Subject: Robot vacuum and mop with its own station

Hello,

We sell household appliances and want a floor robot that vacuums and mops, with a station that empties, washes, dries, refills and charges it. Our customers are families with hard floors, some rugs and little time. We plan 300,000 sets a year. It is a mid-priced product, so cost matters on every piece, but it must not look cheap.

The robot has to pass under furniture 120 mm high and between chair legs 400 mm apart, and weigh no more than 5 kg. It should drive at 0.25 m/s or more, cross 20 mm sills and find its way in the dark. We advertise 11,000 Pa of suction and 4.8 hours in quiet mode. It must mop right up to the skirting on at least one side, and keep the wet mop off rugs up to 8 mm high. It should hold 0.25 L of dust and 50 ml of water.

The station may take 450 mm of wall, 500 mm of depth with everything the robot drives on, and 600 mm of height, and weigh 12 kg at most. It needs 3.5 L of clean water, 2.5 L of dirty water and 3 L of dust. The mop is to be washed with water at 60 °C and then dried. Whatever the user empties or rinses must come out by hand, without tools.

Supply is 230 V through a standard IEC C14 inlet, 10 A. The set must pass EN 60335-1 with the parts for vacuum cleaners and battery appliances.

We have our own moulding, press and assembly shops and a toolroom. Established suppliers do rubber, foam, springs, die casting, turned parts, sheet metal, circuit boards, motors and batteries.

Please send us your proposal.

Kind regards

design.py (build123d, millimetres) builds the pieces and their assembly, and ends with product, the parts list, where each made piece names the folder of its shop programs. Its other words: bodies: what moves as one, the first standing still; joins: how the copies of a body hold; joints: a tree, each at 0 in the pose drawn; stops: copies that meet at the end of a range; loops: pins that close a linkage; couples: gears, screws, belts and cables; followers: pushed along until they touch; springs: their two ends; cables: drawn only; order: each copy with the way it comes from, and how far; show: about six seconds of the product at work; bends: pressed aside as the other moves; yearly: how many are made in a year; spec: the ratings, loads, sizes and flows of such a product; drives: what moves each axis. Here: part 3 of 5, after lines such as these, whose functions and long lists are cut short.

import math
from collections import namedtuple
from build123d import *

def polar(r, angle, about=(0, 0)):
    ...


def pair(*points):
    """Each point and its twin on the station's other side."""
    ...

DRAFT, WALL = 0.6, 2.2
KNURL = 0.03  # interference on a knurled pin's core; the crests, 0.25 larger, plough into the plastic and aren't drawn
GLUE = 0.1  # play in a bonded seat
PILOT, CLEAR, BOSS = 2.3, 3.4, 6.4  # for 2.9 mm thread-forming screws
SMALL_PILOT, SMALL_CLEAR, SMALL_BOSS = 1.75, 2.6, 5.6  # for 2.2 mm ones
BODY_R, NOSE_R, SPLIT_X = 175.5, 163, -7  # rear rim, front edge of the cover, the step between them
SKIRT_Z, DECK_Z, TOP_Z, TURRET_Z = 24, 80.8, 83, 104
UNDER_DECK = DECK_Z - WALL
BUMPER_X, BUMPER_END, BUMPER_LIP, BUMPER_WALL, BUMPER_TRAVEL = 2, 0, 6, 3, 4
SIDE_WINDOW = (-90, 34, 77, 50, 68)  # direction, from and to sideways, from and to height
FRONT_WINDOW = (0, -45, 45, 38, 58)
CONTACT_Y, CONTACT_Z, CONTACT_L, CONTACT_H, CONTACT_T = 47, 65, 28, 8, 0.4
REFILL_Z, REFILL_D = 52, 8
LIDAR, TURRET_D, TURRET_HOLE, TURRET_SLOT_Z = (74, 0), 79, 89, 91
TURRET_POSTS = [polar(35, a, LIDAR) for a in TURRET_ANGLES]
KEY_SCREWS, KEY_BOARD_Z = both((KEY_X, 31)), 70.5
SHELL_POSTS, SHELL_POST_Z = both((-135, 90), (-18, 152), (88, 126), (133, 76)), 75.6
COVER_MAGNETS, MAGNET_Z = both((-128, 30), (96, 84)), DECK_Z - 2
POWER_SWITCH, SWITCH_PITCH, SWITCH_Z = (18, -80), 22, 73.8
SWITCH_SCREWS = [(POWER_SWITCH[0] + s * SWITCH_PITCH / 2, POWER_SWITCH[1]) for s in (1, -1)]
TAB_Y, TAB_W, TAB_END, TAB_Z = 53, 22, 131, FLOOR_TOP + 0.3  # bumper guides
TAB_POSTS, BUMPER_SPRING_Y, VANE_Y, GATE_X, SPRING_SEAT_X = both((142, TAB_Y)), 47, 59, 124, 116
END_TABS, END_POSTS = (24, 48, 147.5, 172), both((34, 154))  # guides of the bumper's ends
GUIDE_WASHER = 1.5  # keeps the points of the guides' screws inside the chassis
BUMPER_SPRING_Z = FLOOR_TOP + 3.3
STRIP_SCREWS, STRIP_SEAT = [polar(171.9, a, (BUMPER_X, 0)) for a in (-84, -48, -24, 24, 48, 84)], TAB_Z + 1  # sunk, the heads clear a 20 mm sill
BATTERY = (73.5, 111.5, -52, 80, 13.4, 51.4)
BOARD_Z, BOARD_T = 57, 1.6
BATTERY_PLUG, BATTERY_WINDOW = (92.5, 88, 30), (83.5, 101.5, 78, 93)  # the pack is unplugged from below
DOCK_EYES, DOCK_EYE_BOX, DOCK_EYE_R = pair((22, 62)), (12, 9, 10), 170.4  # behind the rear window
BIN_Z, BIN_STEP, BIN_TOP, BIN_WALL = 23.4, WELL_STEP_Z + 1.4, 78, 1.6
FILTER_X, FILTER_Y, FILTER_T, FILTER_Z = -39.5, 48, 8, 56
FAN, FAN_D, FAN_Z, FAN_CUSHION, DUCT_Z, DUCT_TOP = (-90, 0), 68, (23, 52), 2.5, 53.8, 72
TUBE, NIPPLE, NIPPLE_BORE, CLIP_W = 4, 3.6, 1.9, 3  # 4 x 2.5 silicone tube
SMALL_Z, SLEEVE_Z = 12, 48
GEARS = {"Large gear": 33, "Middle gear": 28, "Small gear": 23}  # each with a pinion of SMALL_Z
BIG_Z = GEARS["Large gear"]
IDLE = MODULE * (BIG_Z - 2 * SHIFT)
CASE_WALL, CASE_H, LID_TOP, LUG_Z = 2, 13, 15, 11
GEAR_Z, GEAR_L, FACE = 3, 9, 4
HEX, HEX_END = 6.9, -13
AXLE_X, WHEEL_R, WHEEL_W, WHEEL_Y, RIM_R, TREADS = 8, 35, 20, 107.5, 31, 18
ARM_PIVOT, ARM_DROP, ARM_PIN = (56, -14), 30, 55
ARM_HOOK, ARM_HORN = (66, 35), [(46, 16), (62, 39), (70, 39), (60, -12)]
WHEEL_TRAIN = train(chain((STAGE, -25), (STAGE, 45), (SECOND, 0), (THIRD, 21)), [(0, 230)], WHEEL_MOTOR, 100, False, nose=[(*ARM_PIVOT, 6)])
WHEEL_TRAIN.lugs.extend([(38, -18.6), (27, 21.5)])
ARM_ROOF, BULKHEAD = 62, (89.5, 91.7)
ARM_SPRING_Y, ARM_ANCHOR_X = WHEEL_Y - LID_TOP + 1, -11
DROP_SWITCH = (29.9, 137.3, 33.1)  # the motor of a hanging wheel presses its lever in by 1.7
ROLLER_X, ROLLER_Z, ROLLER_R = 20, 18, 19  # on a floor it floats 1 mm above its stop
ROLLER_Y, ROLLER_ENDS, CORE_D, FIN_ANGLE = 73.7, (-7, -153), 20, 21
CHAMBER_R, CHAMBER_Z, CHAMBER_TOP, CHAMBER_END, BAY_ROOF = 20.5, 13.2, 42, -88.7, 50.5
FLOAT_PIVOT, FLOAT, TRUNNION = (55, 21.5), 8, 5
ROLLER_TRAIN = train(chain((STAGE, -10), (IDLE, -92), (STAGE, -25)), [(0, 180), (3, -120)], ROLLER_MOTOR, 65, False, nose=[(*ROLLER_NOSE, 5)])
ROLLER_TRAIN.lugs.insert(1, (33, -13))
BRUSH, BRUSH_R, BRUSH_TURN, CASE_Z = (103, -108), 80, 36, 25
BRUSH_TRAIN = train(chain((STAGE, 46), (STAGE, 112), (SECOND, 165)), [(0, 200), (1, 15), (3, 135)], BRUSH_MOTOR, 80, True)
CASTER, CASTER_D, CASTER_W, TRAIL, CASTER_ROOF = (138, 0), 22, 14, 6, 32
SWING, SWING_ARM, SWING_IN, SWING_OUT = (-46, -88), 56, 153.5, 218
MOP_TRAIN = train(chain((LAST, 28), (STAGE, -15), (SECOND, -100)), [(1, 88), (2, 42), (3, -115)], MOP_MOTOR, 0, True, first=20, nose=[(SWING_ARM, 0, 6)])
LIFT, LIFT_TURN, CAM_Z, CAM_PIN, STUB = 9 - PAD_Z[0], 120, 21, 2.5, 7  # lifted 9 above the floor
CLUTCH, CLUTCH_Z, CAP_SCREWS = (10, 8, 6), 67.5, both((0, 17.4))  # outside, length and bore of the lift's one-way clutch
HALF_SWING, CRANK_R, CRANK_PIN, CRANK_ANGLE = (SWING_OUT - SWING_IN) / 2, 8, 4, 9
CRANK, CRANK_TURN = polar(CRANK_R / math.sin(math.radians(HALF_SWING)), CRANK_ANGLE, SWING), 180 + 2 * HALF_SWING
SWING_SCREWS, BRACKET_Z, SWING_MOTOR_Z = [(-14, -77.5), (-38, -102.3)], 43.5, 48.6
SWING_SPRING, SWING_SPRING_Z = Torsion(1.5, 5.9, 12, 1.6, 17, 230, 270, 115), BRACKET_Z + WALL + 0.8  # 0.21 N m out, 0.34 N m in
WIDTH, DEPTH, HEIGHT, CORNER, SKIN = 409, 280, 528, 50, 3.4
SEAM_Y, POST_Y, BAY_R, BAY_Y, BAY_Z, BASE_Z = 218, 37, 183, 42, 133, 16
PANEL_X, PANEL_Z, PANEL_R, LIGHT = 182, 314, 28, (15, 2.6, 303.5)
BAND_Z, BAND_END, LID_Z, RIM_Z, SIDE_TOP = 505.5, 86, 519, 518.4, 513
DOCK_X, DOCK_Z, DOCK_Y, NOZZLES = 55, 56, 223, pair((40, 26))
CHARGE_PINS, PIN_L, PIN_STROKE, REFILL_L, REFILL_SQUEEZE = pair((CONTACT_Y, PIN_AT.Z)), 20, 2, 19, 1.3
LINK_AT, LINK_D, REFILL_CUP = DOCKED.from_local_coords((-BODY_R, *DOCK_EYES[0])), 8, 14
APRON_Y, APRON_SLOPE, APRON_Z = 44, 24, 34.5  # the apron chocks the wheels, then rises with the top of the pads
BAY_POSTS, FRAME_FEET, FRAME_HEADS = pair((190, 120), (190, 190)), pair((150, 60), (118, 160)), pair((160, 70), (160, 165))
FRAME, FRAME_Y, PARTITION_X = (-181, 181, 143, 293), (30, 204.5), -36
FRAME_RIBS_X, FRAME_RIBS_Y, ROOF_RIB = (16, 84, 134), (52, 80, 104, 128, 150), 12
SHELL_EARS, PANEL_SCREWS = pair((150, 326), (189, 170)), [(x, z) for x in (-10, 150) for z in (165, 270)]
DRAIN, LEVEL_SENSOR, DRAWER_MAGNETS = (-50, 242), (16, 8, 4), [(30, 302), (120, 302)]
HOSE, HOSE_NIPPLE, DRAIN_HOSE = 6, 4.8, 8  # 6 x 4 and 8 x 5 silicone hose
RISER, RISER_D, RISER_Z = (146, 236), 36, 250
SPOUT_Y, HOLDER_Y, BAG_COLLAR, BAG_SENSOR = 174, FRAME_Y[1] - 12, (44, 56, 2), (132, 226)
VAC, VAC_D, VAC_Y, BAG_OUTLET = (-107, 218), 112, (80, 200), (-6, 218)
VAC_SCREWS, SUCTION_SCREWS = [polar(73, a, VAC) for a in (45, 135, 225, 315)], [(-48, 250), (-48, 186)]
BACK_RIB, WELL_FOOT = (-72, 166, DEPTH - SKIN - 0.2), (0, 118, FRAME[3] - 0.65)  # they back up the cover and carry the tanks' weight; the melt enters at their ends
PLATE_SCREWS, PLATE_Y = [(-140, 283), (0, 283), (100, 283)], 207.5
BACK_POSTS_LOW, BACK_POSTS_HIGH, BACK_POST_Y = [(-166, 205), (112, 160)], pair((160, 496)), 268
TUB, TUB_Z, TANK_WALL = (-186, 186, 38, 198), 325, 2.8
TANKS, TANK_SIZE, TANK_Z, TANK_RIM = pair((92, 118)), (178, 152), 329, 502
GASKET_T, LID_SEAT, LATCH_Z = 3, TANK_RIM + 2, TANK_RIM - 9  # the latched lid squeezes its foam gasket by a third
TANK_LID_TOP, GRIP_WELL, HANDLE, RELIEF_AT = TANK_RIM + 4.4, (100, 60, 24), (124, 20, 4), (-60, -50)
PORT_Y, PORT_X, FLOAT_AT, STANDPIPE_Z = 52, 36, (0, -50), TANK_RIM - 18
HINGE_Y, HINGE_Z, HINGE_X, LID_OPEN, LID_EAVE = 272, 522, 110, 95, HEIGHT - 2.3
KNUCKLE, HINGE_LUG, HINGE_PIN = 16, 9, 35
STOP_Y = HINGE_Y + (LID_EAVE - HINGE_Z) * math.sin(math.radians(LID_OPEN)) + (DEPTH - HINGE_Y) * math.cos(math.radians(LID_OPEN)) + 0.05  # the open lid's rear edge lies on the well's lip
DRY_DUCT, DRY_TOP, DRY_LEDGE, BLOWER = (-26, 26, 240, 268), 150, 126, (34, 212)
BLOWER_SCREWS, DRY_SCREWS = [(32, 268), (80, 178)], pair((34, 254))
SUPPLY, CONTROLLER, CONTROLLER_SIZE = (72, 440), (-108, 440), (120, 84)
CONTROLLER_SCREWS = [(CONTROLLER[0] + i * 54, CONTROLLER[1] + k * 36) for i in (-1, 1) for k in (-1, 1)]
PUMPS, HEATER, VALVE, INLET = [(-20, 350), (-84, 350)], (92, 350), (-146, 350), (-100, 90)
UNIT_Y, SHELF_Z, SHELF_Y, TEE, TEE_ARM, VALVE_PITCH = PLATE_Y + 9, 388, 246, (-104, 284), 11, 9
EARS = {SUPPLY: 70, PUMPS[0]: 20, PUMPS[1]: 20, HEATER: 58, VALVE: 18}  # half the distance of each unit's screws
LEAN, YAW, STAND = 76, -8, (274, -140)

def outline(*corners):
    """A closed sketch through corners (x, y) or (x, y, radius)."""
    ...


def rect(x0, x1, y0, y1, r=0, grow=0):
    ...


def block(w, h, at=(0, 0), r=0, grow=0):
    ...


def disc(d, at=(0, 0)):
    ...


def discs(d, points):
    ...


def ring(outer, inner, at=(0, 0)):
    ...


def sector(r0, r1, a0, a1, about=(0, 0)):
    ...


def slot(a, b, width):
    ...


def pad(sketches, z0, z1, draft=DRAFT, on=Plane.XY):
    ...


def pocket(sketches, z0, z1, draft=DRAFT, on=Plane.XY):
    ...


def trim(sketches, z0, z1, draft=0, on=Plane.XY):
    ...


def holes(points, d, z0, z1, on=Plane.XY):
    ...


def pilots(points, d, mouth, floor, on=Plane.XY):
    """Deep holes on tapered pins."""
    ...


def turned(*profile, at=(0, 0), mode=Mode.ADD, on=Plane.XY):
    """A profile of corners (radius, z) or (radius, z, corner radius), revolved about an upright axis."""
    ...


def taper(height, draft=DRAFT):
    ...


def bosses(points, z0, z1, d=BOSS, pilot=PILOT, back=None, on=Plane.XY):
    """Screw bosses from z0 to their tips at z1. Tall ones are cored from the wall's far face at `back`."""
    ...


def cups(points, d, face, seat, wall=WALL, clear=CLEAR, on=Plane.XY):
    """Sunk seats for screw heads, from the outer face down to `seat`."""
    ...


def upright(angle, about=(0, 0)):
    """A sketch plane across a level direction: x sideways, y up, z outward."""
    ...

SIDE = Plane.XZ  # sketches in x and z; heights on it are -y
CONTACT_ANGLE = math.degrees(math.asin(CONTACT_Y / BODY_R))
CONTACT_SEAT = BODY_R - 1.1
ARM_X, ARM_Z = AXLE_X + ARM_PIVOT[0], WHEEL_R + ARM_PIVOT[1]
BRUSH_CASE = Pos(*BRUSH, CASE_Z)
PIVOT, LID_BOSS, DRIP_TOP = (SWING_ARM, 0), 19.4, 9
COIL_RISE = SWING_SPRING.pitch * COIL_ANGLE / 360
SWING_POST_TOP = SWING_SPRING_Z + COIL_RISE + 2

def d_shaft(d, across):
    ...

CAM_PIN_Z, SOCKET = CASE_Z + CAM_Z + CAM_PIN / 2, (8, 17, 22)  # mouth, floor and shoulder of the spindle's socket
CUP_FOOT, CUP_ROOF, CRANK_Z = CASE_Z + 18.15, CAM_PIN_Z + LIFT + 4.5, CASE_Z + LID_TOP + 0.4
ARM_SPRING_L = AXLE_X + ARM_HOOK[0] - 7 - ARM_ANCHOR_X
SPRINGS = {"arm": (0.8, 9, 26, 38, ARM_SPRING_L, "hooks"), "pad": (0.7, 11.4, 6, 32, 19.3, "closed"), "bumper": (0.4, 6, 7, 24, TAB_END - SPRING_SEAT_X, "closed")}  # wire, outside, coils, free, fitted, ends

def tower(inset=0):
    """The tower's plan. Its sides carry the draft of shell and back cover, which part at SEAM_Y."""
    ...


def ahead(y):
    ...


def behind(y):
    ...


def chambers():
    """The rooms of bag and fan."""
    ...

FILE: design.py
def make_frame():
    front, back = -FRAME_Y[0], -FRAME_Y[1]
    with BuildPart() as frame:
        pad(rect(*FRAME, 10.4), front, back, 0.5, SIDE)
        pad([rect(*FRAME, 10.4, 3), rect(-12, 12, FRAME[3], LIGHT[2] - 3.5)] + [slot(p, (p[0] * 0.93, min(p[1], FRAME[3] - 4)), 9) for p in SHELL_EARS], front, front - 2.5, 0, SIDE)
        grid = [rect(PARTITION_X, FRAME[1] - 13, y - 1, y + 1) for y in FRAME_RIBS_Y] + [rect(x - 1, x + 1, FRAME_Y[0] + 6, 176) for x in FRAME_RIBS_X]  # ribs against the vacuum
        pad(grid, FRAME[3] - 2, FRAME[3] + ROOF_RIB)
        pad(grid, FRAME[2] + 2, BAY_Z + 2.8)
        pad([rect(FRAME[1] - 4, FRAME[1] + 10, z - 2.1, z + 2.1) for z in (195, 225, 255)], front, back + 1, 0.5, SIDE)
        pad([rect(x - 1, x + 1, FRAME[2] + 4, FRAME[3] - 22) for x in (48, 70, 96)], back, back - 10, on=SIDE)
        pad(discs(8, FRAME_FEET), FRAME[2] + 2, BAY_Z + 2.5)
        pad(discs(BOSS + 0.3, FRAME_HEADS), FRAME[3] - 2, FRAME[3] + 9)
        pad([slot(p, (p[0], FRAME[3]), 16) for p in DRAWER_MAGNETS], front, front - 4.5, 0, SIDE)
        pocket(chambers(), front, back + 2.5, 0.5, SIDE)
        holes(DRAWER_MAGNETS, 12 + GLUE, front, front - 3, SIDE)
        pilots(FRAME_FEET, PILOT, BAY_Z + 2.5, FRAME[2] + 1)
        pilots(FRAME_HEADS, PILOT, FRAME[3] + 9, FRAME[3] - 0.5)
        holes(SHELL_EARS, CLEAR, front, front - 2.5, SIDE)
        bosses(VAC_SCREWS, back + 2.5, back + 12, on=SIDE)
        bosses(BLOWER_SCREWS, back, -DRY_DUCT[2], back=back + 2.5, on=SIDE)
        pad(discs(BOSS, PLATE_SCREWS + SUCTION_SCREWS), back + 2.5, back + 10, on=SIDE)
        pilots(PLATE_SCREWS + SUCTION_SCREWS, PILOT, back, back + 8.4, SIDE)
        bosses(BACK_POSTS_LOW, back, -BACK_POST_Y, back=back + 2.5, on=SIDE)
        pad(block(4.4, 18, BACK_RIB), back, -BACK_RIB[2], 0.5, SIDE)
        pad(ring(54, 50, BAG_OUTLET), back + 2.5, back + 5.5, 0, SIDE)  # seat of the motor's filter
        grille = disc(44, BAG_OUTLET) - [block(2, 50, (BAG_OUTLET[0] + x, BAG_OUTLET[1])) for x in (-11, 0, 11)]
        pocket([disc(44, VAC), grille, disc(RISER_D - 3.6, (RISER[0], RISER_Z)), disc(6 + GLUE, BAG_SENSOR), block(10, 15, (-168, 250), 2)], back, back + 2.5, 0, SIDE)  # the last passes a JST VH plug
    return frame.part


def make_bag_drawer():
    x0, x1, z0, z1 = PARTITION_X + 0.7, FRAME[1] - 2.4, FRAME[2] + 2.4, FRAME[3] - 2.4
    face, end = 2 - FRAME_Y[0], WALL - HOLDER_Y
    with BuildPart() as drawer:
        pad(rect(x0, x1, z0, z1, 3, 3.4), face + 2.5, face, 2, SIDE)
        pad(rect(x0, x1, z0, z1, 8, -0.2) - rect(x0, x1, z0, z1, 8, -2.4), face, face - 20, 0.5, SIDE)
        pad((rect(x0, x1, z0, z1, 8, -0.2) - rect(x0, x1, z0, z1, 8, -4.4)) & rect(-100, 200, 0, z0 + 110), face, end, 0.5, SIDE)
        pad([rect(x - 0.8, x + 0.8, z0 + 1, z1 - 1) for x in (16, 52, 88, 124)] + [rect(x0 + 1, x1 - 1, (z0 + z1) / 2 - 0.8, (z0 + z1) / 2 + 0.8)], face, face - 18, 0.5, SIDE)  # ribs against the vacuum
        pad([slot(p, (p[0], z1), 16) for p in DRAWER_MAGNETS], face + 2.5, face, 2, SIDE)
        pad(discs(15.4, DRAWER_MAGNETS), face, face - 1.7, 0, SIDE)
        holes(DRAWER_MAGNETS, 12 + GLUE, face - 2, face + 1, SIDE)
        holes(PANEL_SCREWS, CLEAR, face + 2.5, face, SIDE)
    return drawer.part


def make_bag_holder():
    """The drawer's back: a grille that keeps the bag off the fan's intake, and a slot for the bag's collar."""
    x0, x1, z0, z1 = PARTITION_X + 0.7, FRAME[1] - 2.4, FRAME[2] + 2.4, FRAME[3] - 2.4
    front, back, (w, h, _) = WALL - HOLDER_Y, -HOLDER_Y, BAG_COLLAR
    tabs = lambda heights: [block(6.5, 10, (RISER[0] + s * (w / 2 - 0.2), RISER_Z + z)) for s in (1, -1) for z in heights]
    with BuildPart() as holder:
        pad(rect(x0, x1, z0, z1 - 10, 8, -1.7), front, back, 0, SIDE)
        pocket([block(w + 0.6, 2 * h, (RISER[0], RISER_Z + h / 2))] + [block(5, 48, (x, z), 2.4) for x in range(-22, 110, 10) for z in (185, 243)], front, back, 0, SIDE)
        pad(tabs((-20, 20)), front, front + 1.6, 0, SIDE)
        pad(tabs((0,)), back, back - 1.6, 0, SIDE)
    return holder.part


def make_drawer_gasket():
    x0, x1, z0, z1 = PARTITION_X + 0.7, FRAME[1] - 2.4, FRAME[2] + 2.4, FRAME[3] - 2.4
    with BuildPart() as gasket:
        pad(rect(x0, x1, z0, z1, 3, 3.2) - rect(x0, x1, z0, z1, 8), -1, 2, 0)
    return gasket.part


def make_fan_housing():
    rim, end = 12 - FRAME_Y[1], 4 - VAC_Y[0]
    with BuildPart() as housing:
        pad(disc(VAC_D + 13, VAC), rim, end, on=SIDE)
        pad([slot(p, polar(62, a, VAC), 9) for p, a in zip(VAC_SCREWS, (45, 135, 225, 315))], rim, rim + 2.4, 0, SIDE)
        pocket(disc(VAC_D + 8.4, VAC), rim, end - 2.2, on=SIDE)
        pocket([sector(r, r + 3.8, a + 4, a + 41, VAC) for r in (36, 42, 48, 54) for a in range(0, 360, 45)], end, end - 2.2, 0, SIDE)
        holes(VAC_SCREWS, CLEAR, rim, rim + 2.4, SIDE)
    return housing.part


def make_motor_cushion():
    with BuildPart() as cushion:
        pad(ring(68, 46), 0, 3, 0)
    return cushion.part


def make_suction_duct():
    back = -FRAME_Y[1]
    with BuildPart() as duct:
        pad(slot(VAC, BAG_OUTLET, 52), back, back - 22, on=SIDE)
        pad([slot(p, (p[0], VAC[1]), 9) for p in SUCTION_SCREWS], back, back - WALL, 0, SIDE)
        pocket(slot(VAC, BAG_OUTLET, 48), back, back - 20, on=SIDE)
        holes(SUCTION_SCREWS, CLEAR, back, back - WALL, SIDE)
    return duct.part


def make_dust_riser():
    top, spout, axis = RISER_Z + 18, RISER_D - 4, (RISER[0], RISER_Z)
    with BuildPart() as riser:
        turned((0, APRON_Z), (RISER_D / 2, APRON_Z), (RISER_D / 2, APRON_Z + 10), (spout / 2 + 0.5, top), (0, top + 0.8), at=RISER)
        turned((0, -RISER[1]), (spout / 2, -RISER[1]), (spout / 2, -SPOUT_Y - 9), (spout / 2 - 1.5, -SPOUT_Y), (0, -SPOUT_Y), at=axis, on=SIDE)  # its nose finds the bag's collar
        pocket(disc(RISER_D - 3.6, RISER), APRON_Z, top - 2, 0.5)
        pocket(disc(spout - 5.4, axis), -SPOUT_Y, -RISER[1], 0.5, SIDE)
    return riser.part


def make_riser_gasket():
    with BuildPart() as gasket:
        pad(ring(RISER_D + 8, RISER_D - 6), 0, 3, 0)
    return gasket.part


def make_drying_duct():
    with BuildPart() as duct:
        pad(rect(*DRY_DUCT, 3, 3), BASE_Z, DRY_TOP, 0.5)
        pad([slot(p, (0, p[1]), 9) for p in DRY_SCREWS], BASE_Z, BASE_Z + WALL, 0)
        pad(rect(-24.2, 24.2, DOCK_Y + 5.2, DRY_DUCT[2]), BASE_Z, 41, 0.5)  # hood up to the dock block
        pocket(rect(*DRY_DUCT, 3, 1), BASE_Z, DRY_LEDGE - 2, 0.5)
        pocket(rect(*DRY_DUCT, 3, -3), DRY_LEDGE - 2, DRY_LEDGE, 0)
        pocket(rect(*DRY_DUCT, 3, -0.1), DRY_TOP, DRY_LEDGE, 0.5)  # the heater lies on the ledge, under the blower
        pocket(rect(-22, 22, DOCK_Y, DRY_DUCT[2] + 2), BASE_Z, 39, 0.5)
        pocket(block(12, 6, (DRY_DUCT[0], 254)), DRY_TOP, DRY_TOP - 9, 3)  # the heater's leads
        holes(DRY_SCREWS, CLEAR, BASE_Z, BASE_Z + WALL)
    return duct.part


def unit_screws(at):
    return [(at[0] + s * EARS[at], at[1]) for s in (1, -1)]


def make_service_plate():
    front, back = -FRAME_Y[1], -PLATE_Y
    shape = lambda g: rect(-180, 180, 274, RIM_Z - 16, 6, g)
    with BuildPart() as plate:
        pad(shape(0), front, back, 2, SIDE)
        pad([shape(-0.3) - shape(-2)] + [rect(-179, 179, 295.2, 296.8)], back, back - 6, on=SIDE)
        pad(rect(-179, 179, SHELF_Z - 1.1, SHELF_Z + 1.1), back, -SHELF_Y, on=SIDE)  # shields board and power supply from the wet units below
        bosses([p for at in EARS for p in unit_screws(at)] + CONTROLLER_SCREWS, back, -UNIT_Y, on=SIDE)
        bosses(BACK_POSTS_HIGH, back, -BACK_POST_Y, back=front, on=SIDE)
        pocket(discs(CLEAR, PLATE_SCREWS) + [block(34, 20, (x, 309), 4) for x in (-128, -56, 56)], front, back, 0, SIDE)
    return plate.part


PORTS = [(TANKS[0][0] - PORT_X, TANKS[0][1] + PORT_Y)] + [(TANKS[1][0] + s * PORT_X, TANKS[1][1] + PORT_Y) for s in (1, -1)]  # clean water; air and dirty water


def make_tank_well():
    deck, r = RIM_Z - 2.5, STOP_Y - HINGE_Y
    rear = lambda g: tower(SKIN + 0.3 + g) & ahead(STOP_Y - g) & behind(BAND_END + 6.3)
    lugs = [s * (HINGE_X + k * (KNUCKLE + HINGE_LUG + 0.6) / 2) for s in (1, -1) for k in (1, -1)]
    with BuildPart() as hinge:
        pad([rect(x - HINGE_LUG / 2, x + HINGE_LUG / 2, HINGE_Y - 4, STOP_Y) for x in lugs], RIM_Z, LID_EAVE - 0.3)
        trim(outline((HINGE_Y - 5, deck), (STOP_Y + 0.2, deck), (STOP_Y, LID_EAVE - 0.3, r), (HINGE_Y - 5, LID_EAVE - 0.3)), -WIDTH / 2, WIDTH / 2, on=Plane.YZ)
    with BuildPart() as guides:  # they lead each tank onto its ports
        pad([rect(s * 176, s * TUB[1], y - 1, y + 1) for s in (1, -1) for y in (80, 156)] + [block(2, 10, (x + dx, y)) for x, _ in TANKS for dx in (-50, 50) for y in (TUB[2] + 5, TUB[3] - 5)], TUB_Z, TANK_Z + 24)
        pad([block(9, 2, (0, y)) for y in (80, 156)], TUB_Z, TANK_Z + 21)
        for at in TANKS:
            pocket(block(*TANK_SIZE, at, grow=-1), TANK_Z + 6, TUB_Z)
            pocket(block(*TANK_SIZE, at, grow=-1), TANK_Z + 6, TANK_Z + 25, -12)
    with BuildPart() as well:
        pad((rear(0) + tower(SKIN + 2.5)) & ahead(STOP_Y), RIM_Z, deck)
        pad(rear(0.03) - rear(2.3), deck, deck - 8)  # the lip stops the lid
        pad([rect(x - 1, x + 1, TUB[3], STOP_Y - 1) for x in lugs + [-40, 40]], deck, deck - 12)
        pad(rect(*TUB, 30, TANK_WALL), deck, TUB_Z - TANK_WALL, 0.5)
        pad([rect(-194, 194, y - 1.7, y + 1.7) for y in (85, 118, 151)], deck, TUB_Z + 62, 0.5)
        pocket(rect(*TUB, 30), RIM_Z, TUB_Z, 0.5)
        cups(FRAME_HEADS, 8, TUB_Z, FRAME[3] + 9 + WALL)
        pad(block(18, 3.6, WELL_FOOT), TUB_Z - TANK_WALL, WELL_FOOT[2], 0.5)
        pad([block(6, 60, (s * x, 110)) - block(2.6, 56.6, (s * x, 110)) for s in (1, -1) for x in (30, 140)], TUB_Z, TANK_Z, 0)  # the tanks stand on these
        pad(discs(21, PORTS), TUB_Z, TANK_Z - 2, 0)
        for ports, nipple in ((PORTS[:2], HOSE_NIPPLE), (PORTS[2:], DRAIN_HOSE - 1.8)):
            pad(discs(nipple + 0.1, ports), TUB_Z - TANK_WALL, TUB_Z - 12)
            pilots(ports, nipple - 1.9, TANK_Z - 2, TUB_Z - 12)
        add(guides.part.solids() + hinge.part.solids())
        holes([(HINGE_Y, HINGE_Z)], 3 - KNURL, -HINGE_X - HINGE_PIN, HINGE_X + HINGE_PIN, Plane.YZ)
    return well.part


def tank_features():
    """An open tank round its own middle, with two barbs for its lid and the socket of its float."""
    wall = TANK_SIZE[1] / 2
    pad(block(*TANK_SIZE, r=26), TANK_RIM, TANK_Z, 0.5)
    pad([outline(*[(s * (wall + dy), LATCH_Z + dz) for dy, dz in ((-1, 0), (1, 0), (1, 1), (-0.2, 7), (-1, 7))]) for s in (1, -1)], -8, 8, 0, Plane.YZ)
    pocket(block(*TANK_SIZE, r=26, grow=-TANK_WALL), TANK_RIM, TANK_Z + TANK_WALL, 0.5)
    pad(ring(11, 7 + GLUE, FLOAT_AT), TANK_Z + TANK_WALL, TANK_Z + 9, 0)


def make_clean_water_tank():
    with BuildPart() as tank:
        tank_features()
        pad(disc(16, (-PORT_X, PORT_Y)), TANK_Z + TANK_WALL, TANK_Z + 8)
        holes([(-PORT_X, PORT_Y)], 12 + GLUE, TANK_Z + 8, TANK_Z + TANK_WALL)
        holes([(-PORT_X, PORT_Y)], 6, TANK_Z, TANK_Z + TANK_WALL)
    return tank.part


def make_dirty_water_tank():
    pipes = pair((PORT_X, PORT_Y))
    with BuildPart() as tank:
        tank_features()
        pad(discs(19.6, pipes), TANK_Z + TANK_WALL, STANDPIPE_Z, 0.5)  # standpipes: air out, dirty water in
        pocket(discs(16, pipes), TANK_Z, STANDPIPE_Z - 2, 0.5)
        holes(pipes, 9, STANDPIPE_Z - 2, STANDPIPE_Z)
    return tank.part


def make_tank_lid():
    top, wall, shape = TANK_LID_TOP, TANK_SIZE[1] / 2, lambda g: block(*TANK_SIZE, r=26, grow=g)
    with BuildPart() as lid:
        pad(shape(0), LID_SEAT, top, 2)
        pad(shape(-0.3 - TANK_WALL) - shape(-2.1 - TANK_WALL), LID_SEAT, TANK_RIM - 5, 1)
        pad([rect(-13, 13, s * (wall - 1), s * (wall + 1.9)) for s in (1, -1)], LID_SEAT, top, 2)
        pad([rect(-13, 13, s * (wall + 0.15), s * (wall + 1.9)) for s in (1, -1)], LID_SEAT, LATCH_Z - 4.5, 0.5)  # loops that snap over the tank's barbs
        for s in (1, -1):
            pocket(rect(-8.3, 8.3, LATCH_Z, TANK_RIM - 1), s * wall, s * (wall + 3), 0, SIDE)
        pad(block(*GRIP_WELL[:2], r=14, grow=2.2), LID_SEAT, top - GRIP_WELL[2] - WALL, 2)  # the fingers pass under the handle in this well
        pocket(block(*GRIP_WELL[:2], r=14), top, top - GRIP_WELL[2], 2)
        holes([RELIEF_AT], 8 + GLUE, LID_SEAT, top)  # vents the clean tank; takes the dirty tank's relief valve
    return lid.part


def make_tank_handle():
    with BuildPart() as handle:
        pad(block(*HANDLE[:2], r=6), TANK_LID_TOP + HANDLE[2], TANK_LID_TOP, 2)
        fillet(handle.faces().sort_by(Axis.Z)[0].edges(), 2)
    return handle.part


def make_tank_gasket():
    with BuildPart() as gasket:
        pad(block(*TANK_SIZE, r=26) - block(*TANK_SIZE, r=26, grow=-0.2 - TANK_WALL), 0, GASKET_T, 0)
    return gasket.part


def make_port_seal():
    with BuildPart() as seal:
        pad(ring(22, 5), 0, GASKET_T, 0)
    return seal.part


def make_station_board():
    with BuildPart() as board:
        pad(block(*CONTROLLER_SIZE), 0, BOARD_T, 0)
        holes([(x - CONTROLLER[0], z - CONTROLLER[1]) for x, z in CONTROLLER_SCREWS], 3.2, 0, BOARD_T)
    return board.part


# ================================================================ bought parts
def tapping_screw(d, length):
    head, high = d * 1.9, d * 0.83
    with BuildPart() as screw:
        turned((0, -length), (d / 10, -length), (d / 2, 0.8 * d - length), (d / 2, 0), (head / 2, 0), (head / 2, high * 0.55), (head / 3, high), (0, high))
        pocket(block(d, d / 4.5) + block(d / 4.5, d), high, high * 0.4, 0)
    return screw.part


def machine_screw(d, head, high):
    """5 long; the locking patch on its thread is left off."""
    with BuildPart() as screw:
        turned((0, -5), (d / 2, -5), (d / 2, 0), (head / 2, 0), (head / 2, high * 0.5), (head / 3, high), (0, high))
        pocket(block(d, d / 4.5) + block(d / 4.5, d), high, high * 0.4, 0)
    return screw.part


def dowel(d, length):
    with BuildPart() as pin:
        turned((0, 0), (0.4 * d, 0), (d / 2, 0.1 * d), (d / 2, length - 0.1 * d), (0.4 * d, length), (0, length))
    return pin.part


def puck(d, height, bore=0):
    with BuildPart() as part:
        pad(ring(d, bore) if bore else disc(d), 0, height, 0)
    return part.part


def hose_clip(nipple):
    """A spring band, drawn with the end of the hose that it squeezes."""
    with BuildPart() as clip:
        pad(ring(nipple + 2.8, nipple), 0, CLIP_W, 0)
        pad([rect(nipple / 2 + 1, nipple / 2 + 4, y - 0.25, y + 0.25) for y in (-1.2, 1.2)], 0, CLIP_W, 0)
    return clip.part


def brick(x, y, z, r=0):
    with BuildPart() as part:
        pad(block(x, y, r=r), 0, z, 0)
    return part.part


def motor_can(motor):
    with BuildPart() as can:
        turned((0, motor.boss_h), (motor.boss / 2, motor.boss_h), (motor.boss / 2, 0), (motor.d / 2, 0, 1), (motor.d / 2, 3 - motor.length), (motor.d / 2 - 0.6, 3 - motor.length), (motor.d / 2 - 0.6, -motor.length), (0, -motor.length))
        holes([(0, 0)], motor.shaft + 0.06, 2, 1.9 - motor.length)
        holes(pair((motor.pitch / 2, 0)), motor.thread, 0, -3.5)
    return can.part


def motor_shaft(motor):
    with BuildPart() as shaft:
        pad(disc(motor.shaft), 2 - motor.length, motor.reach, 0)
    return shaft.part


def swing_motor():
    with BuildPart() as motor:
        pad(block(10, 12), 0, 9, 0)
        pad(disc(12) & block(10, 14), 9, 24, 0)
        pad(block(11, 13), 24, 26.5, 0)
        holes([(0, 0)], 3.06, 0, 8.1)
    return motor.part


def swing_shaft():
    with BuildPart() as shaft:
        pad(disc(3), -0.4, 8, 0)
        pad(d_shaft(3, 2.5), -0.4, -8, 0)
    return shaft.part


LIDAR_EARS = UNDER_DECK - 2


def lidar_base():
    with BuildPart() as base:
        turned((0, 68), (29, 68), (29, LIDAR_EARS), (38.5, LIDAR_EARS), (38.5, UNDER_DECK), (30, UNDER_DECK), (30, DECK_Z), (0, DECK_Z), at=LIDAR)
        holes([LIDAR], 12.1, DECK_Z, 71.9)
        holes(TURRET_POSTS, SMALL_CLEAR, LIDAR_EARS, UNDER_DECK)
    return base.part


def lidar_head():
    with BuildPart() as head:
        turned((0, 72), (6, 72), (6, DECK_Z + 0.6), (29, DECK_Z + 0.6), (29, 98, 2), (0, 98), at=LIDAR)
        holes(pair((8, 87)), 7, 25, 30, upright(0, LIDAR))
    return head.part


def suction_fan():
    with BuildPart() as fan:
        turned((0, FAN_Z[0]), (FAN_D / 2, FAN_Z[0], 4), (FAN_D / 2, FAN_Z[1], 4), (16, FAN_Z[1]), (16, FAN_Z[1] - 12), (0, FAN_Z[1] - 8), at=FAN)
        pad(ring(36.6, 32, FAN), FAN_Z[0], FAN_Z[0] - 1.2, 0)
        pad(ring(36.6, 32, FAN), FAN_Z[1], FAN_Z[1] + 1.2, 0)
        pad(rect(-140, -110, -13, 13), 27, 48, 0)
        pocket(rect(-141, -100, -11, 11), 29, 46, 0)
    return fan.part


def battery_pack():
    x0, x1, y0, y1, z0, z1 = BATTERY
    with BuildPart() as pack:
        pad(rect(x0, x1, z0, z1, 9), -y0 - 0.2, -y1 + 0.2, 0, SIDE)
        pad(block(12, 9, BATTERY_PLUG[::2]), -y1 + 0.2, -BATTERY_PLUG[1], 0, SIDE)  # its 3-way JST VH socket
    return pack.part


PUMP_NIPPLES = [polar(8, a) for a in (90, 210, 330)]  # inlet and two outlets


def dosing_pump():
    with BuildPart() as pump:
        turned((0, 0), (13, 0), (13, 30, 2), (0, 30))
        pad(discs(NIPPLE, PUMP_NIPPLES), 30, 35, 0)
    return pump.part


def speaker():
    with BuildPart() as unit:
        turned((0, 2), (11, 0), (14, 0), (14, 3), (8, 3), (8, 5), (0, 5))
    return unit.part


def light_gate():
    with BuildPart() as gate:
        pad(block(6, 11), 0, 10, 0)
        pocket(block(8, 3), 2, 10, 0)
    return gate.part


LEVER_HINGE = (-5.4, 5.3)


def switch_case():
    with BuildPart() as case:
        pad(rect(-6.4, 6.4, -1.5, 5), -2.9, 2.9, 0)
        pad([rect(x - 0.25, x + 0.25, -5, -1.5) for x in (-5.08, 0, 5.08)], -0.6, 0.6, 0)
        holes(pair((3.25, 0)), 2, -3, 3)
        holes([LEVER_HINGE], 1.3, -1.7, 1.7)
    return case.part


def switch_lever():
    with BuildPart() as lever:
        pad(disc(1.2, LEVER_HINGE) + slot(LEVER_HINGE, polar(10.7, 12.5, LEVER_HINGE), 0.3), -1.6, 1.6, 0)
    return lever.part


def slide_switch():
    with BuildPart() as switch:
        pad(block(SWITCH_PITCH + 5, 6, r=2), -0.6, 0, 0)
        pad(block(14, 8), 0, 5.6, 0)
        pad(block(4, 4, (2.5, 0)), 5.6, 6.9, 0)
        holes(pair((SWITCH_PITCH / 2, 0)), SMALL_CLEAR, -0.6, 0)
    return switch.part


def refill_valve():
    with BuildPart() as valve:
        turned((0.9, -6), (NIPPLE / 2, -6), (NIPPLE / 2, 0), (REFILL_D / 2, 0), (REFILL_D / 2, 7), (1.5, 7), (1.5, 1), (0.9, 1))
    return valve.part


def refill_nozzle():
    """Its soft cup seals on the robot's rear window, up to 4 off centre."""
    with BuildPart() as nozzle:
        pad(disc(REFILL_CUP), 0, REFILL_L, 0)
        pad(disc(HOSE_NIPPLE, (0, 3)), 0, -REFILL_CUP, 0, Plane.YZ)
        pocket(disc(REFILL_CUP - 2), REFILL_L, REFILL_L - 3, 45)
        holes([(0, 0)], 3, REFILL_L, 1)
        holes([(0, 3)], 2.8, 0, -REFILL_CUP, Plane.YZ)
    return nozzle.part


def hose_tee():
    with BuildPart() as tee:
        pad(block(8, 8), 0, TEE_ARM + 4, 0)
        pad(disc(HOSE_NIPPLE, (0, TEE_ARM)), -TEE_ARM, TEE_ARM, 0, Plane.YZ)
        pad(disc(HOSE_NIPPLE, (0, TEE_ARM)), 0, TEE_ARM, 0, SIDE)
    return tee.part


def filter_cassette():
    with BuildPart() as cassette:
        pad(rect(-FILTER_Y, FILTER_Y, FILTER_Z, BIN_TOP), FILTER_X, FILTER_X + FILTER_T, 0, Plane.YZ)
        pocket([rect(y - 1, y + 1, FILTER_Z + 2, DUCT_TOP - 2) for y in range(-42, 43, 4)], FILTER_X, FILTER_X + FILTER_T - 1, 0, Plane.YZ)
    return cassette.part


def eared(at, body):
    """A unit on a bracket with two screw ears; `body` lists sketches with their heights."""
    with BuildPart() as unit:
        pad(block(2 * EARS[at] + 9, 12, r=3), 0, 2, 0)
        for sketch, z0, z1, on in body:
            pad(sketch, z0, z1, 0, on)
        holes(pair((EARS[at], 0)), CLEAR, 0, 2)
    return unit.part


def power_supply():
    return eared(SUPPLY, [(block(129, 97), 0, 30, Plane.XY)])


def station_pump():
    return eared(PUMPS[0], [(block(27, 27, (0, 13.5), 4), 0, 24, SIDE), (disc(24.4, (0, 13.5)), 0, -31, SIDE), (discs(HOSE_NIPPLE, pair((6, 13.5))), 24, 31, SIDE)])


def flow_heater():
    return eared(HEATER, [(block(104, 30, r=3), 0, 26, Plane.XY), (discs(HOSE_NIPPLE, pair((40, 13))), 15, 23, SIDE)])


def water_valve():
    return eared(VALVE, [(block(26, 36, r=2), 0, 22, Plane.XY), (discs(HOSE_NIPPLE, [(k * VALVE_PITCH, 11) for k in (-1, 0, 1)]), 18, 25, SIDE)])


def emptying_fan():
    front, back = VAC_Y
    with BuildPart() as fan:
        turned((0, -front), (39, -front, 4), (39, 42 - back), (VAC_D / 2, 42 - back, 3), (VAC_D / 2, -back, 6), (19, -back), (19, 14 - back), (0, 14 - back), at=VAC, on=SIDE)
        pad(ring(46.6, 38, VAC), -back, -back - 1.5, 0, SIDE)
        pad(ring(46.6, 38, VAC), -front, 1.5 - front, 0, SIDE)
    return fan.part


def drying_blower():
    x0, x1, y0, y1 = DRY_DUCT
    with BuildPart() as blower:
        pad(disc(92, BLOWER) + rect(x0 + 1, x1 - 1, DRY_TOP, BLOWER[1]), -y0, -y1, 0, SIDE)
        pad([slot(p, BLOWER, 9) for p in BLOWER_SCREWS], -y0, -y0 - 2.5, 0, SIDE)
        holes(BLOWER_SCREWS, CLEAR, -y0, -y0 - 2.5, SIDE)
        pocket(ring(62, 34, BLOWER), -y1, -y0 - 4, 0, SIDE)
        pocket(rect(*DRY_DUCT, 0, -4), DRY_TOP, BLOWER[1] - 10, 0)
    return blower.part


def air_heater():
    with BuildPart() as heater:
        pad(rect(*DRY_DUCT, 3, -0.5), DRY_LEDGE, DRY_TOP - 0.2, 0)
        pocket([block(4, 20, (x, (DRY_DUCT[2] + DRY_DUCT[3]) / 2)) for x in range(-18, 19, 6)], DRY_LEDGE, DRY_TOP, 0)
    return heater.part


def dust_bag():
    floor, back, axis = FRAME[2] + 6.8 - taper(52 - FRAME_Y[0], 0.5), 4.5 - HOLDER_Y, (RISER[0], RISER_Z)
    with BuildPart() as bag:
        pad(rect(-28, 171, floor, 281, 10), -50, back, -0.5, SIDE)
        pad(disc(RISER_D, axis), back, 1 - HOLDER_Y, 0, SIDE)
        pad(block(*BAG_COLLAR[:2], axis, 3), 0.1 + BAG_COLLAR[2] - HOLDER_Y, 0.1 - HOLDER_Y, 0, SIDE)
        pocket(rect(-28, 171, floor, 281, 10, -1), -51, back + 1, -0.5, SIDE)
        holes([axis], RISER_D - 3.6, back + 2, -HOLDER_Y, SIDE)
    return bag.part


def level_float(z):
    """The float, at height z, moves a magnet in the stem's foot, which is at the sensor only while all is well; drawn as one piece."""
    with BuildPart() as unit:
        turned((0, 0), (3.5, 0), (3.5, z), (12, z, 3), (12, z + 18, 3), (3.5, z + 18), (3.5, z + 30), (6, z + 30), (6, z + 32), (0, z + 32))
    return unit.part


def tray_float():
    """Drawn as one piece with its stem."""
    with BuildPart() as unit:
        turned((0, 0), (2, 0), (2, 3), (6.5, 3, 1.5), (6.5, 11, 1.5), (2, 11), (2, 16), (3.5, 16), (3.5, 17), (0, 17))
    return unit.part


def inlet_boot():
    with BuildPart() as boot:
        pad(block(30, 22.5, r=2.5), -12, -36, 0)
        pocket(block(27, 19.5, r=1), -12, -34.5, 0)
        holes([(0, -28)], 9, 9, 12, SIDE)
    return boot.part


def charging_pin():
    """Its plunger has 4 of travel, and is drawn as one piece with the sleeve."""
    with BuildPart() as pin:
        turned((0, 0), (4, 0), (4, PIN_L - 6), (2.5, PIN_L - 6), (2.5, PIN_L, 2), (0, PIN_L))
    return pin.part


def mains_inlet():
    """IEC 60320 C14."""
    with BuildPart() as inlet:
        pad(block(50, 22, r=5), 0, 3, 0)
        pad(block(27, 19.5, r=1), 0, -18, 0)
        pocket(outline((-12, -8), (12, -8), (12, 3), (7, 8), (-7, 8), (-12, 3)), 3, -14, 0)
        pad([block(2, 4, p) for p in ((-7, -2), (7, -2), (0, 2))], -14, -1, 0)
        holes(pair((20, 0)), CLEAR, 0, 3)
    return inlet.part


# ================================================================ assembly, step by step
places, bodies, joins, joints, loops, couples, drives, stops, springs, followers = {}, {"station": []}, [], [], [], [], [], [], [], []
WORLD = Location()
HEEL = (-BODY_R, 0, SKIRT_Z)
GROUND = Pos(*STAND, 0) * Rot(0, 0, YAW)
ROBOT = GROUND * Rot(LEAN, 0, 0) * Rot(0, 0, 90) * Pos(-HEEL[0], 0, -HEEL[2])
UP, DOWN, FRONT, REAR, FLIP = (0, 0, 1), (0, 0, -1), (0, -1, 0), (0, 1, 0), Rot(180, 0, 0)


def point(frame, *at):
    return [round(v, 3) for v in (frame * Pos(*at)).position]


def way(frame, direction):
    return [round(v, 6) for v in (frame * Pos(*direction)).position - frame.position]


def fit(piece, at, body, **held):
    """Places one copy on a body, with its joins, and gives its name."""
    places.setdefault(piece, []).append(at)
    name = f"{piece}-{len(places[piece])}"
    bodies.setdefault(body, []).append(name)
    joins.extend([name, other, how] for how, other in held.items())
    return name


def put(copies, frame=WORLD, direction=UP, travel=None):
    travel = travel or (560 if frame is WORLD else 180)
    return {"put": [copies] if isinstance(copies, str) else list(copies), "from": way(frame, direction), "travel": travel}


def first(copy):
    return {"put": [copy]}


def screws(piece, frame, points, head, body):
    """One step that drives screws whose heads face along `head`."""
    return put([fit(piece, frame * Plane(p, z_dir=head).location, body) for p in points], frame, head)


def level(points, z):
    return [(x, y, z) for x, y in points]


def depth(points, y):
    return [(x, y, z) for x, z in points]


def group(name, steps, frame, direction):
    return [{"group": name, "steps": steps}, put("@" + name, frame, direction)]


def joint(name, on, frame, at=(0, 0, 0), axis=UP, kind="hinge", **more):
    joints.append({"name": name, "type": kind, "on": on, "moves": name, "at": point(frame, *at), "axis": way(frame, axis), **more})


def bearing(size, frame, outer_body, seat, inner_body, shaft=None):
    outer = fit(f"Bearing {size} outer ring", frame, outer_body, press=seat)
    return [outer, fit(f"Bearing {size} inner ring", frame, inner_body, **({"press": shaft} if shaft else {}))]


def gear_train(name, gears, frame, body, case, lid, motor, flipped, output="Output gear", hand=1, pinion="Motor pinion", seal=None):
    """Fits a train whose output turns as the body `name`. Gives the steps up to and including the lid, and its main copies."""
    shafts = [(x, hand * y) for x, y in gears.shafts]
    case, lid, out = fit(case, frame, body), fit(lid, frame, body), fit(output, frame, name)
    sleeve = output != "Output gear"
    steps = [first(case), put([fit("Gear pin", frame * Pos(*p, 0), body, press=case) for p in shafts[1:-1]], frame)]
    steps += [put(fit(seal, frame * Pos(0, 0, -4.4), body, press=case), frame)] if seal else []
    steps += [put(bearing(6803 if sleeve else 688, frame * Pos(0, 0, -3), body, case, name, out), frame), put(out, frame)]
    joint(name, body, frame, (0, 0, GEAR_Z))
    count, phase, driven, wheel, loose = SLEEVE_Z if sleeve else BIG_Z, 0, name, out, []
    for k, (a, b) in enumerate(zip(shafts, shafts[1:]), 1):
        last, line = k == len(shafts) - 1, math.degrees(math.atan2(b[1] - a[1], b[0] - a[0]))
        meshing = BIG_Z if abs(math.dist(a, b) - IDLE) < 0.01 else SMALL_Z
        phase = line + 180 + 180 / meshing - (phase - line) * count / meshing
        turning = f"{name} motor" if last else f"{name} gear {k}"
        seat = frame * Pos(*b, LID_TOP * gears.on_lid)
        turn = FLIP if gears.on_lid else WORLD
        if last:
            mount = seat * Rot(0, 0, hand * gears.turn) * turn
            can, rotor = fit(motor, mount, body), fit(motor + " shaft", mount, turning)
            gear = fit(pinion, seat * Rot(0, 0, phase) * turn, turning, press=rotor)
            motor_steps = [put([can, rotor], mount, DOWN), screws(f"Screw M{gears.motor.thread}x5", mount, level(pair((gears.motor.pitch / 2, 0)), CASE_WALL), UP, body), put(gear, mount)]
        else:
            size = "Large gear" if meshing == BIG_Z else list(GEARS)[k - 1]
            gear = fit(size, frame * Pos(*b, GEAR_Z + GEAR_L * (k in flipped)) * Rot(0, 0, phase) * (FLIP if k in flipped else WORLD), turning)
            loose.insert(len(loose) if k in flipped else 0, put(gear, frame))
        joint(turning, body, frame, (*b, GEAR_Z + FACE))
        couples.append({"follows": turning, "drive": driven, "ratio": -count / meshing, "between": [gear, wheel]})
        count, driven, wheel = GEARS[size], turning, gear
    lid_steps = [first(lid)] + motor_steps * gears.on_lid
    if sleeve:
        lid_steps.append(put(bearing(6803, frame * Pos(0, 0, CASE_H), body, lid, name, out), frame, DOWN))
    steps += motor_steps * (not gears.on_lid) + loose + (group(name + " lid", lid_steps, frame, UP) if gears.on_lid else [put(lid, frame)])
    return steps, case, lid, out, [can, rotor]


def lid_screws(gears, frame, body, hand=1, start=0):
    return screws("Screw 2.2x6.5", frame, [(x, hand * y, CASE_H) for x, y in gears.lugs[start:]], UP, body)


def hub_screw(frame, body):
    return screws("Screw 2.9x9.5", frame, [(0, 0, HEX_END - 2)], DOWN, body)


def spring(piece, start, end, frame):
    """A coil spring from a point of one body to a point of another."""
    a, b = Vector(start[1]), Vector(end[1])
    name = fit(piece, frame * Plane(a, z_dir=b - a).location, start[0])
    springs.append({"copy": name, "from": [start[0], point(frame, *start[1])], "to": [end[0], point(frame, *end[1])]})
    return name

def wheel_module(side, hand):
    name, arm = f"{side} wheel", f"{side} wheel arm"
    frame = ROBOT * Plane((AXLE_X, hand * WHEEL_Y, WHEEL_R), x_dir=(1, 0, 0), z_dir=(0, -hand, 0)).location
    joint(arm, "robot", ROBOT, (ARM_X, hand * 100, ARM_Z), FRONT, range=[0, ARM_DROP], holds_by="load")
    steps, case, lid, out, motor = gear_train(name, WHEEL_TRAIN, frame, arm, f"{side.title()} wheel case", f"{side.title()} wheel lid", "Wheel motor", (1, 3), hand=hand)
    pin = fit("Arm pin", ROBOT * Plane((ARM_X, hand * BULKHEAD[0], ARM_Z), z_dir=(0, hand, 0)).location, arm, press=case)
    hub = fit("Wheel hub", frame, name)
    tyre = fit("Tyre", frame, name, overmould=hub)
    steps += [lid_screws(WHEEL_TRAIN, frame, arm, hand), put(pin, frame), *group(name + " rim", [first(hub), put(tyre, frame, DOWN)], frame, DOWN), hub_screw(frame, name)]
    drives.append({"joint": name, "by": motor, "rated": 0.2, "peak": 0.8, "speed": 490})
    stops.extend([{"joint": arm, "at": 0, "between": [case, CHASSIS]}, {"joint": arm, "at": ARM_DROP, "between": [lid, CHASSIS]}])
    ends = [(x, hand * ARM_SPRING_Y, WHEEL_R + ARM_HOOK[1]) for x in (ARM_ANCHOR_X, ARM_ANCHOR_X + ARM_SPRING_L)]
    seat, lever = ROBOT * Plane((DROP_SWITCH[0], hand * DROP_SWITCH[1], DROP_SWITCH[2]), x_dir=UP, z_dir=REAR).location, f"{side} drop lever"
    switch = [fit("Wheel drop switch", seat, "robot", glue=CHASSIS), fit("Wheel drop switch lever", seat, lever)]
    joint(lever, "robot", seat, (*LEVER_HINGE, 0), DOWN, range=[0, 10.5])
    followers.append({"joint": lever, "between": [switch[1], motor[0]], "toward": -1})
    return [put(switch, ROBOT, DOWN)] + group(name + " module", steps, ROBOT, DOWN) + [put(spring("Arm spring", ("robot", ends[0]), (arm, ends[1]), ROBOT), ROBOT)]


def roller_module():
    body = "roller float"
    frame = ROBOT * Plane((ROLLER_X, ROLLER_Y, ROLLER_Z), x_dir=(1, 0, 0), z_dir=REAR).location
    joint(body, "robot", ROBOT, (FLOAT_PIVOT[0], 0, FLOAT_PIVOT[1]), REAR, range=[0, FLOAT], holds_by="load")
    drive, case, lid, out, motor = gear_train("roller", ROLLER_TRAIN, frame, body, "Roller case", "Roller lid", "Roller motor", (1, 2), pinion="Roller pinion")
    chamber, core = fit("Roller chamber", ROBOT, body), fit("Roller core", frame, "roller")
    dog = [put(fit("Roller dog", frame, "roller"), frame, DOWN), hub_screw(frame, "roller")]
    sleeve = fit("Roller sleeve", frame, "roller", glue=core)
    rows = [fit("Bristle row", frame * Rot(0, 0, a), "roller", glue=sleeve) for a in (0, 180)]
    end = frame * Pos(0, 0, CHAMBER_END - ROLLER_Y)
    pin, cap = fit("Roller pin", end * Pos(0, 0, 2.3), "roller", press=core), fit("Roller cap", end, body)
    cap_steps = [first(cap), put(bearing(683, end * Pos(0, 0, 2.3), body, cap, "roller", pin), frame)]
    roller = [first(core), put(sleeve, frame), put(rows[0], frame, REAR), put(rows[1], frame, FRONT), put(pin, frame, DOWN), *group("roller cap", cap_steps, frame, DOWN)]
    steps = [first(chamber), *group("roller brush", roller, ROBOT, DOWN), *group("roller drive", drive + dog + [lid_screws(ROLLER_TRAIN, frame, body, start=2)], frame, UP)]
    steps += [screws("Screw 2.2x19", frame, level(ROLLER_TRAIN.lugs[:2], CASE_H), UP, body), put(fit("Roller guard", ROBOT, body, snap=chamber), ROBOT, DOWN)]
    drives.append({"joint": "roller", "by": motor, "rated": 0.06, "peak": 0.25, "speed": 7200})
    return group("roller module", steps, ROBOT, DOWN)


def mop_module(side, case_at, body):
    name, lift, frame = f"{side} pad spin", f"{side} pad lift", ROBOT * case_at
    floor, hand = frame * Pos(0, 0, -CASE_Z), 1 if side == "right" else -1
    steps, case, lid, sleeve, motor = gear_train(name, MOP_TRAIN, frame, body, "Mop case", "Mop lid", "Mop motor", (1,), f"{side.title()} lift sleeve", seal="Drag seal")
    # The spin motor, run backward, works the lift; its encoder counts the rise, sees the stall at the top, and keeps it there
    joint(lift, name, frame, (0, 0, CAM_Z), kind="screw", pitch=hand * LIFT * 360 / LIFT_TURN, range=sorted((0, hand * LIFT_TURN)))
    spindle = fit("Mop spindle", floor, lift)
    magnet = fit("Pad magnet", floor * Pos(0, 0, SOCKET[1]), lift, glue=spindle)
    cam_pin = fit("Cam pin", floor * Pos(-10, 0, CAM_PIN_Z) * Rot(0, 90, 0), lift, press=spindle)
    coil_spring = spring("Pad spring", (lift, (0, 0, SOCKET[2])), (name, (0, 0, SOCKET[2] + SPRINGS["pad"][4])), floor)
    steps += [lid_screws(MOP_TRAIN, frame, body), put(coil_spring, frame, DOWN)]
    steps += [*group(side + " spindle", [first(spindle), put(magnet, frame, DOWN)], frame, DOWN), put(cam_pin, frame, (-1, 0, 0), 19)]
    clutch = f"{side} lift cup"
    joint(clutch, name, frame, (0, 0, CAM_Z))
    loops.append({"between": [clutch, lift], "type": "slot", "at": point(floor, 8.5, 0, CAM_PIN_Z), "axis": way(frame, (1, 0, 0)), "along": way(frame, UP)})
    cup, cap = fit("Lift cup", floor, clutch), fit("Lift cap", floor, body)
    steps += group(clutch, [first(cup), put(fit("Clutch shaft", floor * Pos(0, 0, CUP_ROOF), clutch, press=cup), frame)], frame, UP)
    clutch_at = Pos(0, 0, CLUTCH_Z) if hand > 0 else Pos(0, 0, CLUTCH_Z + CLUTCH[1]) * FLIP  # the pads turn opposite ways, so the left clutch goes in upside down
    steps += group(f"{side} lift cap", [first(cap), put(fit("One-way clutch", floor * clutch_at, body, press=cap), frame, DOWN)], frame, UP)
    steps += [screws("Screw 2.2x6.5", frame, level(CAP_SCREWS, LID_BOSS + 2), UP, body)]
    plate = fit("Pad plate", floor, lift)
    keeper = fit("Pad magnet", floor * Pos(0, 0, SOCKET[1] - 2), lift, glue=plate, magnet=magnet)
    backing = fit("Pad backing", floor, lift, glue=plate)  # self-adhesive hook tape and the pad's loop face as one layer
    pad_steps = [first(plate), put(keeper, frame), put(backing, frame, DOWN), put(fit("Mop pad", floor, lift, sew=backing), frame, DOWN)]
    drives.append({"joint": name, "by": motor, "rated": 0.15, "peak": 0.45, "speed": 1080})
    stops.extend({"joint": lift, "at": at, "between": [cam_pin, sleeve]} for at in (0, hand * LIFT_TURN))
    return group(side + " mop drive", steps, ROBOT, UP), group(side + " pad", pad_steps, ROBOT, DOWN), case, lid


def swing_drive(case, lid):
    body, s, turned_in = "swing crank", SWING_SPRING, SWING_IN - SWING_OUT
    at, seat = ROBOT * Pos(*CRANK, 0) * Rot(0, 0, CRANK_ANGLE + HALF_SWING + 90), ROBOT * Pos(*SWING, SWING_SPRING_Z)
    joint(body, "robot", ROBOT, (*CRANK, BRACKET_Z), range=[-CRANK_TURN, 0])
    bracket, crank, coil_spring = on_robot("Swing bracket"), fit("Swing crank", at, body), fit("Swing spring", seat, "robot")
    motor = [on_robot("Swing motor", (*CRANK, SWING_MOTOR_Z), glue=bracket), fit("Swing motor shaft", at * Pos(0, 0, SWING_MOTOR_Z), body, press=crank)]
    drives.append({"joint": body, "by": motor, "rated": 0.1, "peak": 0.3, "speed": 180})
    followers.append({"joint": "pad swing", "between": [lid, crank], "toward": 1})
    springs.append({"copy": coil_spring, "from": ["robot", point(seat * Rot(0, 0, s.end), s.r, s.leg, COIL_RISE)], "to": ["pad swing", point(seat * Rot(0, 0, s.start), s.r, -s.leg, 0)]})
    stops.extend({"joint": "pad swing", "at": end, "between": [case, CHASSIS]} for end in (turned_in, 0))
    steps = group("swing drive", [first(bracket), put(motor, ROBOT), put(crank, ROBOT, DOWN)], ROBOT, UP)
    return steps + [screws("Screw 2.2x9.5", ROBOT, level(SWING_SCREWS, BRACKET_Z + WALL), UP, "robot"), put(coil_spring, ROBOT),
                    put(fit("Keeper washer", ROBOT * Pos(*SWING, SWING_POST_TOP), "pad swing"), ROBOT), screws("Screw 2.9x9.5", ROBOT, level([SWING], SWING_POST_TOP + 1), UP, "pad swing")]


def side_brush():
    frame, floor = ROBOT * BRUSH_CASE, ROBOT * Pos(*BRUSH, 0)
    steps, *_, motor = gear_train("side brush", BRUSH_TRAIN, frame, "robot", "Brush case", "Brush lid", "Brush motor", (1,))
    hub = fit("Brush hub", frame * Rot(0, 0, BRUSH_TURN), "side brush")
    tufts = [fit("Bristle tuft", floor * Rot(0, 0, BRUSH_TURN + a), "side brush", glue=hub) for a in (0, 180)]
    drives.append({"joint": "side brush", "by": motor, "rated": 0.008, "peak": 0.04, "speed": 1400})
    brush = group("brush", [first(hub), put(tufts, frame, DOWN)], ROBOT, DOWN) + [hub_screw(frame, "side brush")]
    return group("side brush drive", steps + [lid_screws(BRUSH_TRAIN, frame, "robot")], ROBOT, UP), brush


def caster():
    frame = ROBOT * Pos(*CASTER, 0)
    axle = frame * Pos(-TRAIL, 0, CASTER_D / 2) * Rot(90, 0, 0)
    joint("caster swivel", "robot", frame, (0, 0, CASTER_ROOF))
    joint("caster wheel", "caster swivel", axle)
    fork = fit("Caster fork", frame, "caster swivel")
    stem = fit("Caster stem", frame * Pos(0, 0, CASTER_ROOF - 7.2), "caster swivel", press=fork)
    steps = [first(fork), put(stem, frame), put(fit("Caster wheel", axle, "caster wheel"), frame, DOWN), put(fit("Axle pin", axle * Pos(0, 0, -10), "caster swivel", press=fork), axle)]
    return group("caster", steps, ROBOT, DOWN) + [put(fit("Caster retainer", frame * Pos(0, 0, CASTER_ROOF + 11.2), "caster swivel", press=stem), frame)]


def bumper_module():
    joint("bumper", "robot", ROBOT, (TAB_POSTS[0][0], 0, SKIRT_Z), (-1, 0, 0), "slide", range=[0, BUMPER_TRAVEL])  # hit on one side, it also skews in its play
    bumper, strip = fit("Bumper", ROBOT, "bumper"), fit("Bumper strip", ROBOT, "bumper")
    steps = [first(bumper)]
    for piece, size in (("Side window", SIDE_WINDOW), ("Front window", FRONT_WINDOW)):
        at = ROBOT * Pos(BUMPER_X, 0, 0) * Rot(0, 0, size[0])
        steps.append(put(fit(piece, at, "bumper", weld=bumper), at, (-1, 0, 0), 20))
    coils = [spring("Bumper spring", ("robot", (SPRING_SEAT_X, y, BUMPER_SPRING_Z)), ("bumper", (TAB_END, y, BUMPER_SPRING_Z)), ROBOT) for y in (BUMPER_SPRING_Y, -BUMPER_SPRING_Y)]
    steps += [put(strip, ROBOT, DOWN), screws("Screw 2.2x9.5", ROBOT, level(STRIP_SCREWS, STRIP_SEAT), DOWN, "bumper"), put(coils, ROBOT, (-1, 0, 0), 20)]
    stops.extend({"joint": "bumper", "at": at, "between": [strip, CHASSIS]} for at in (0, BUMPER_TRAVEL))
    washers = put([fit("Guide washer", ROBOT * Pos(*p, SKIRT_Z + 0.3), "robot") for p in TAB_POSTS + END_POSTS], ROBOT)
    return group("bumper module", steps, ROBOT, UP) + [washers, screws("Screw 2.2x6.5", ROBOT, level(TAB_POSTS + END_POSTS, SKIRT_Z + 0.3 + GUIDE_WASHER), UP, "robot")]


def on_robot(piece, at=(0, 0, 0), turn=0, **held):
    return fit(piece, ROBOT * Pos(*at) * Rot(0, 0, turn), "robot", **held)


def upper_body():
    shell, back = on_robot("Upper shell"), ROBOT * Rot(0, 0, 180)
    panel = on_robot("Rear window", turn=180, weld=shell)
    contacts = [fit("Charging contact", back * upright(s * CONTACT_ANGLE).location * Pos(0, CONTACT_Z, CONTACT_SEAT), "robot", glue=panel) for s in (1, -1)]
    inlet = back * upright(0).location * Pos(0, REFILL_Z, BODY_R - 7.3)
    valve = fit("Refill valve", inlet, "robot", glue=panel)
    behind_panel = [fit("Tube clip", inlet * Pos(0, 0, -CLIP_W - 0.5), "robot", clamp=valve)]
    behind_panel += [fit("Docking sensor", back * upright(0).location * Pos(*p, DOCK_EYE_R - DOCK_EYE_BOX[2]), "robot", glue=panel) for p in DOCK_EYES]
    lidar = [on_robot("Lidar base"), fit("Lidar head", ROBOT, "lidar")]
    joint("lidar", "robot", ROBOT, (*LIDAR, DECK_Z))
    drives.append({"joint": "lidar", "by": lidar, "rated": 0.003, "peak": 0.008, "speed": 1800})
    magnets = [on_robot("Cover magnet", (*p, MAGNET_Z - 2), glue=shell) for p in COVER_MAGNETS]
    steps = [first(shell), put(panel, back, (-1, 0, 0), 30), put(contacts + [valve], back, (1, 0, 0)), put(behind_panel, back, (-1, 0, 0), 30), put(magnets, ROBOT), put(lidar, ROBOT, DOWN), put(on_robot("Turret cap"), ROBOT)]
    steps += [screws("Screw 2.2x9.5", ROBOT, level(TURRET_POSTS, LIDAR_EARS), DOWN, "robot"), put([on_robot("Keypad", press=shell), on_robot("Power switch", (*POWER_SWITCH, SWITCH_Z))], ROBOT, DOWN)]
    steps += [put(on_robot("Button board", (0, 0, KEY_BOARD_Z)), ROBOT, DOWN), screws("Screw 2.2x6.5", ROBOT, level(KEY_SCREWS, KEY_BOARD_Z) + level(SWITCH_SCREWS, SWITCH_Z - 0.6), DOWN, "robot")]
    box, cover = on_robot("Dust bin"), on_robot("Top cover")  # cover, bin and filter lift out by hand, and have no joint for it
    bin_steps = [first(box), put(on_robot("Emptying flap", glue=box), ROBOT, DOWN), put(on_robot("Filter"), ROBOT), put(on_robot("Bin lid", snap=box), ROBOT)]
    catches = [on_robot("Cover magnet", (*p, MAGNET_Z), glue=cover, magnet=m) for p, m in zip(COVER_MAGNETS, magnets)]
    return [*group("upper body", steps, ROBOT, UP), screws("Screw 2.9x9.5", ROBOT, level(SHELL_POSTS, SHELL_POST_Z + WALL), UP, "robot"),
            *group("bin", bin_steps, ROBOT, UP), *group("cover", [first(cover), put(catches, ROBOT, DOWN)], ROBOT, UP)]
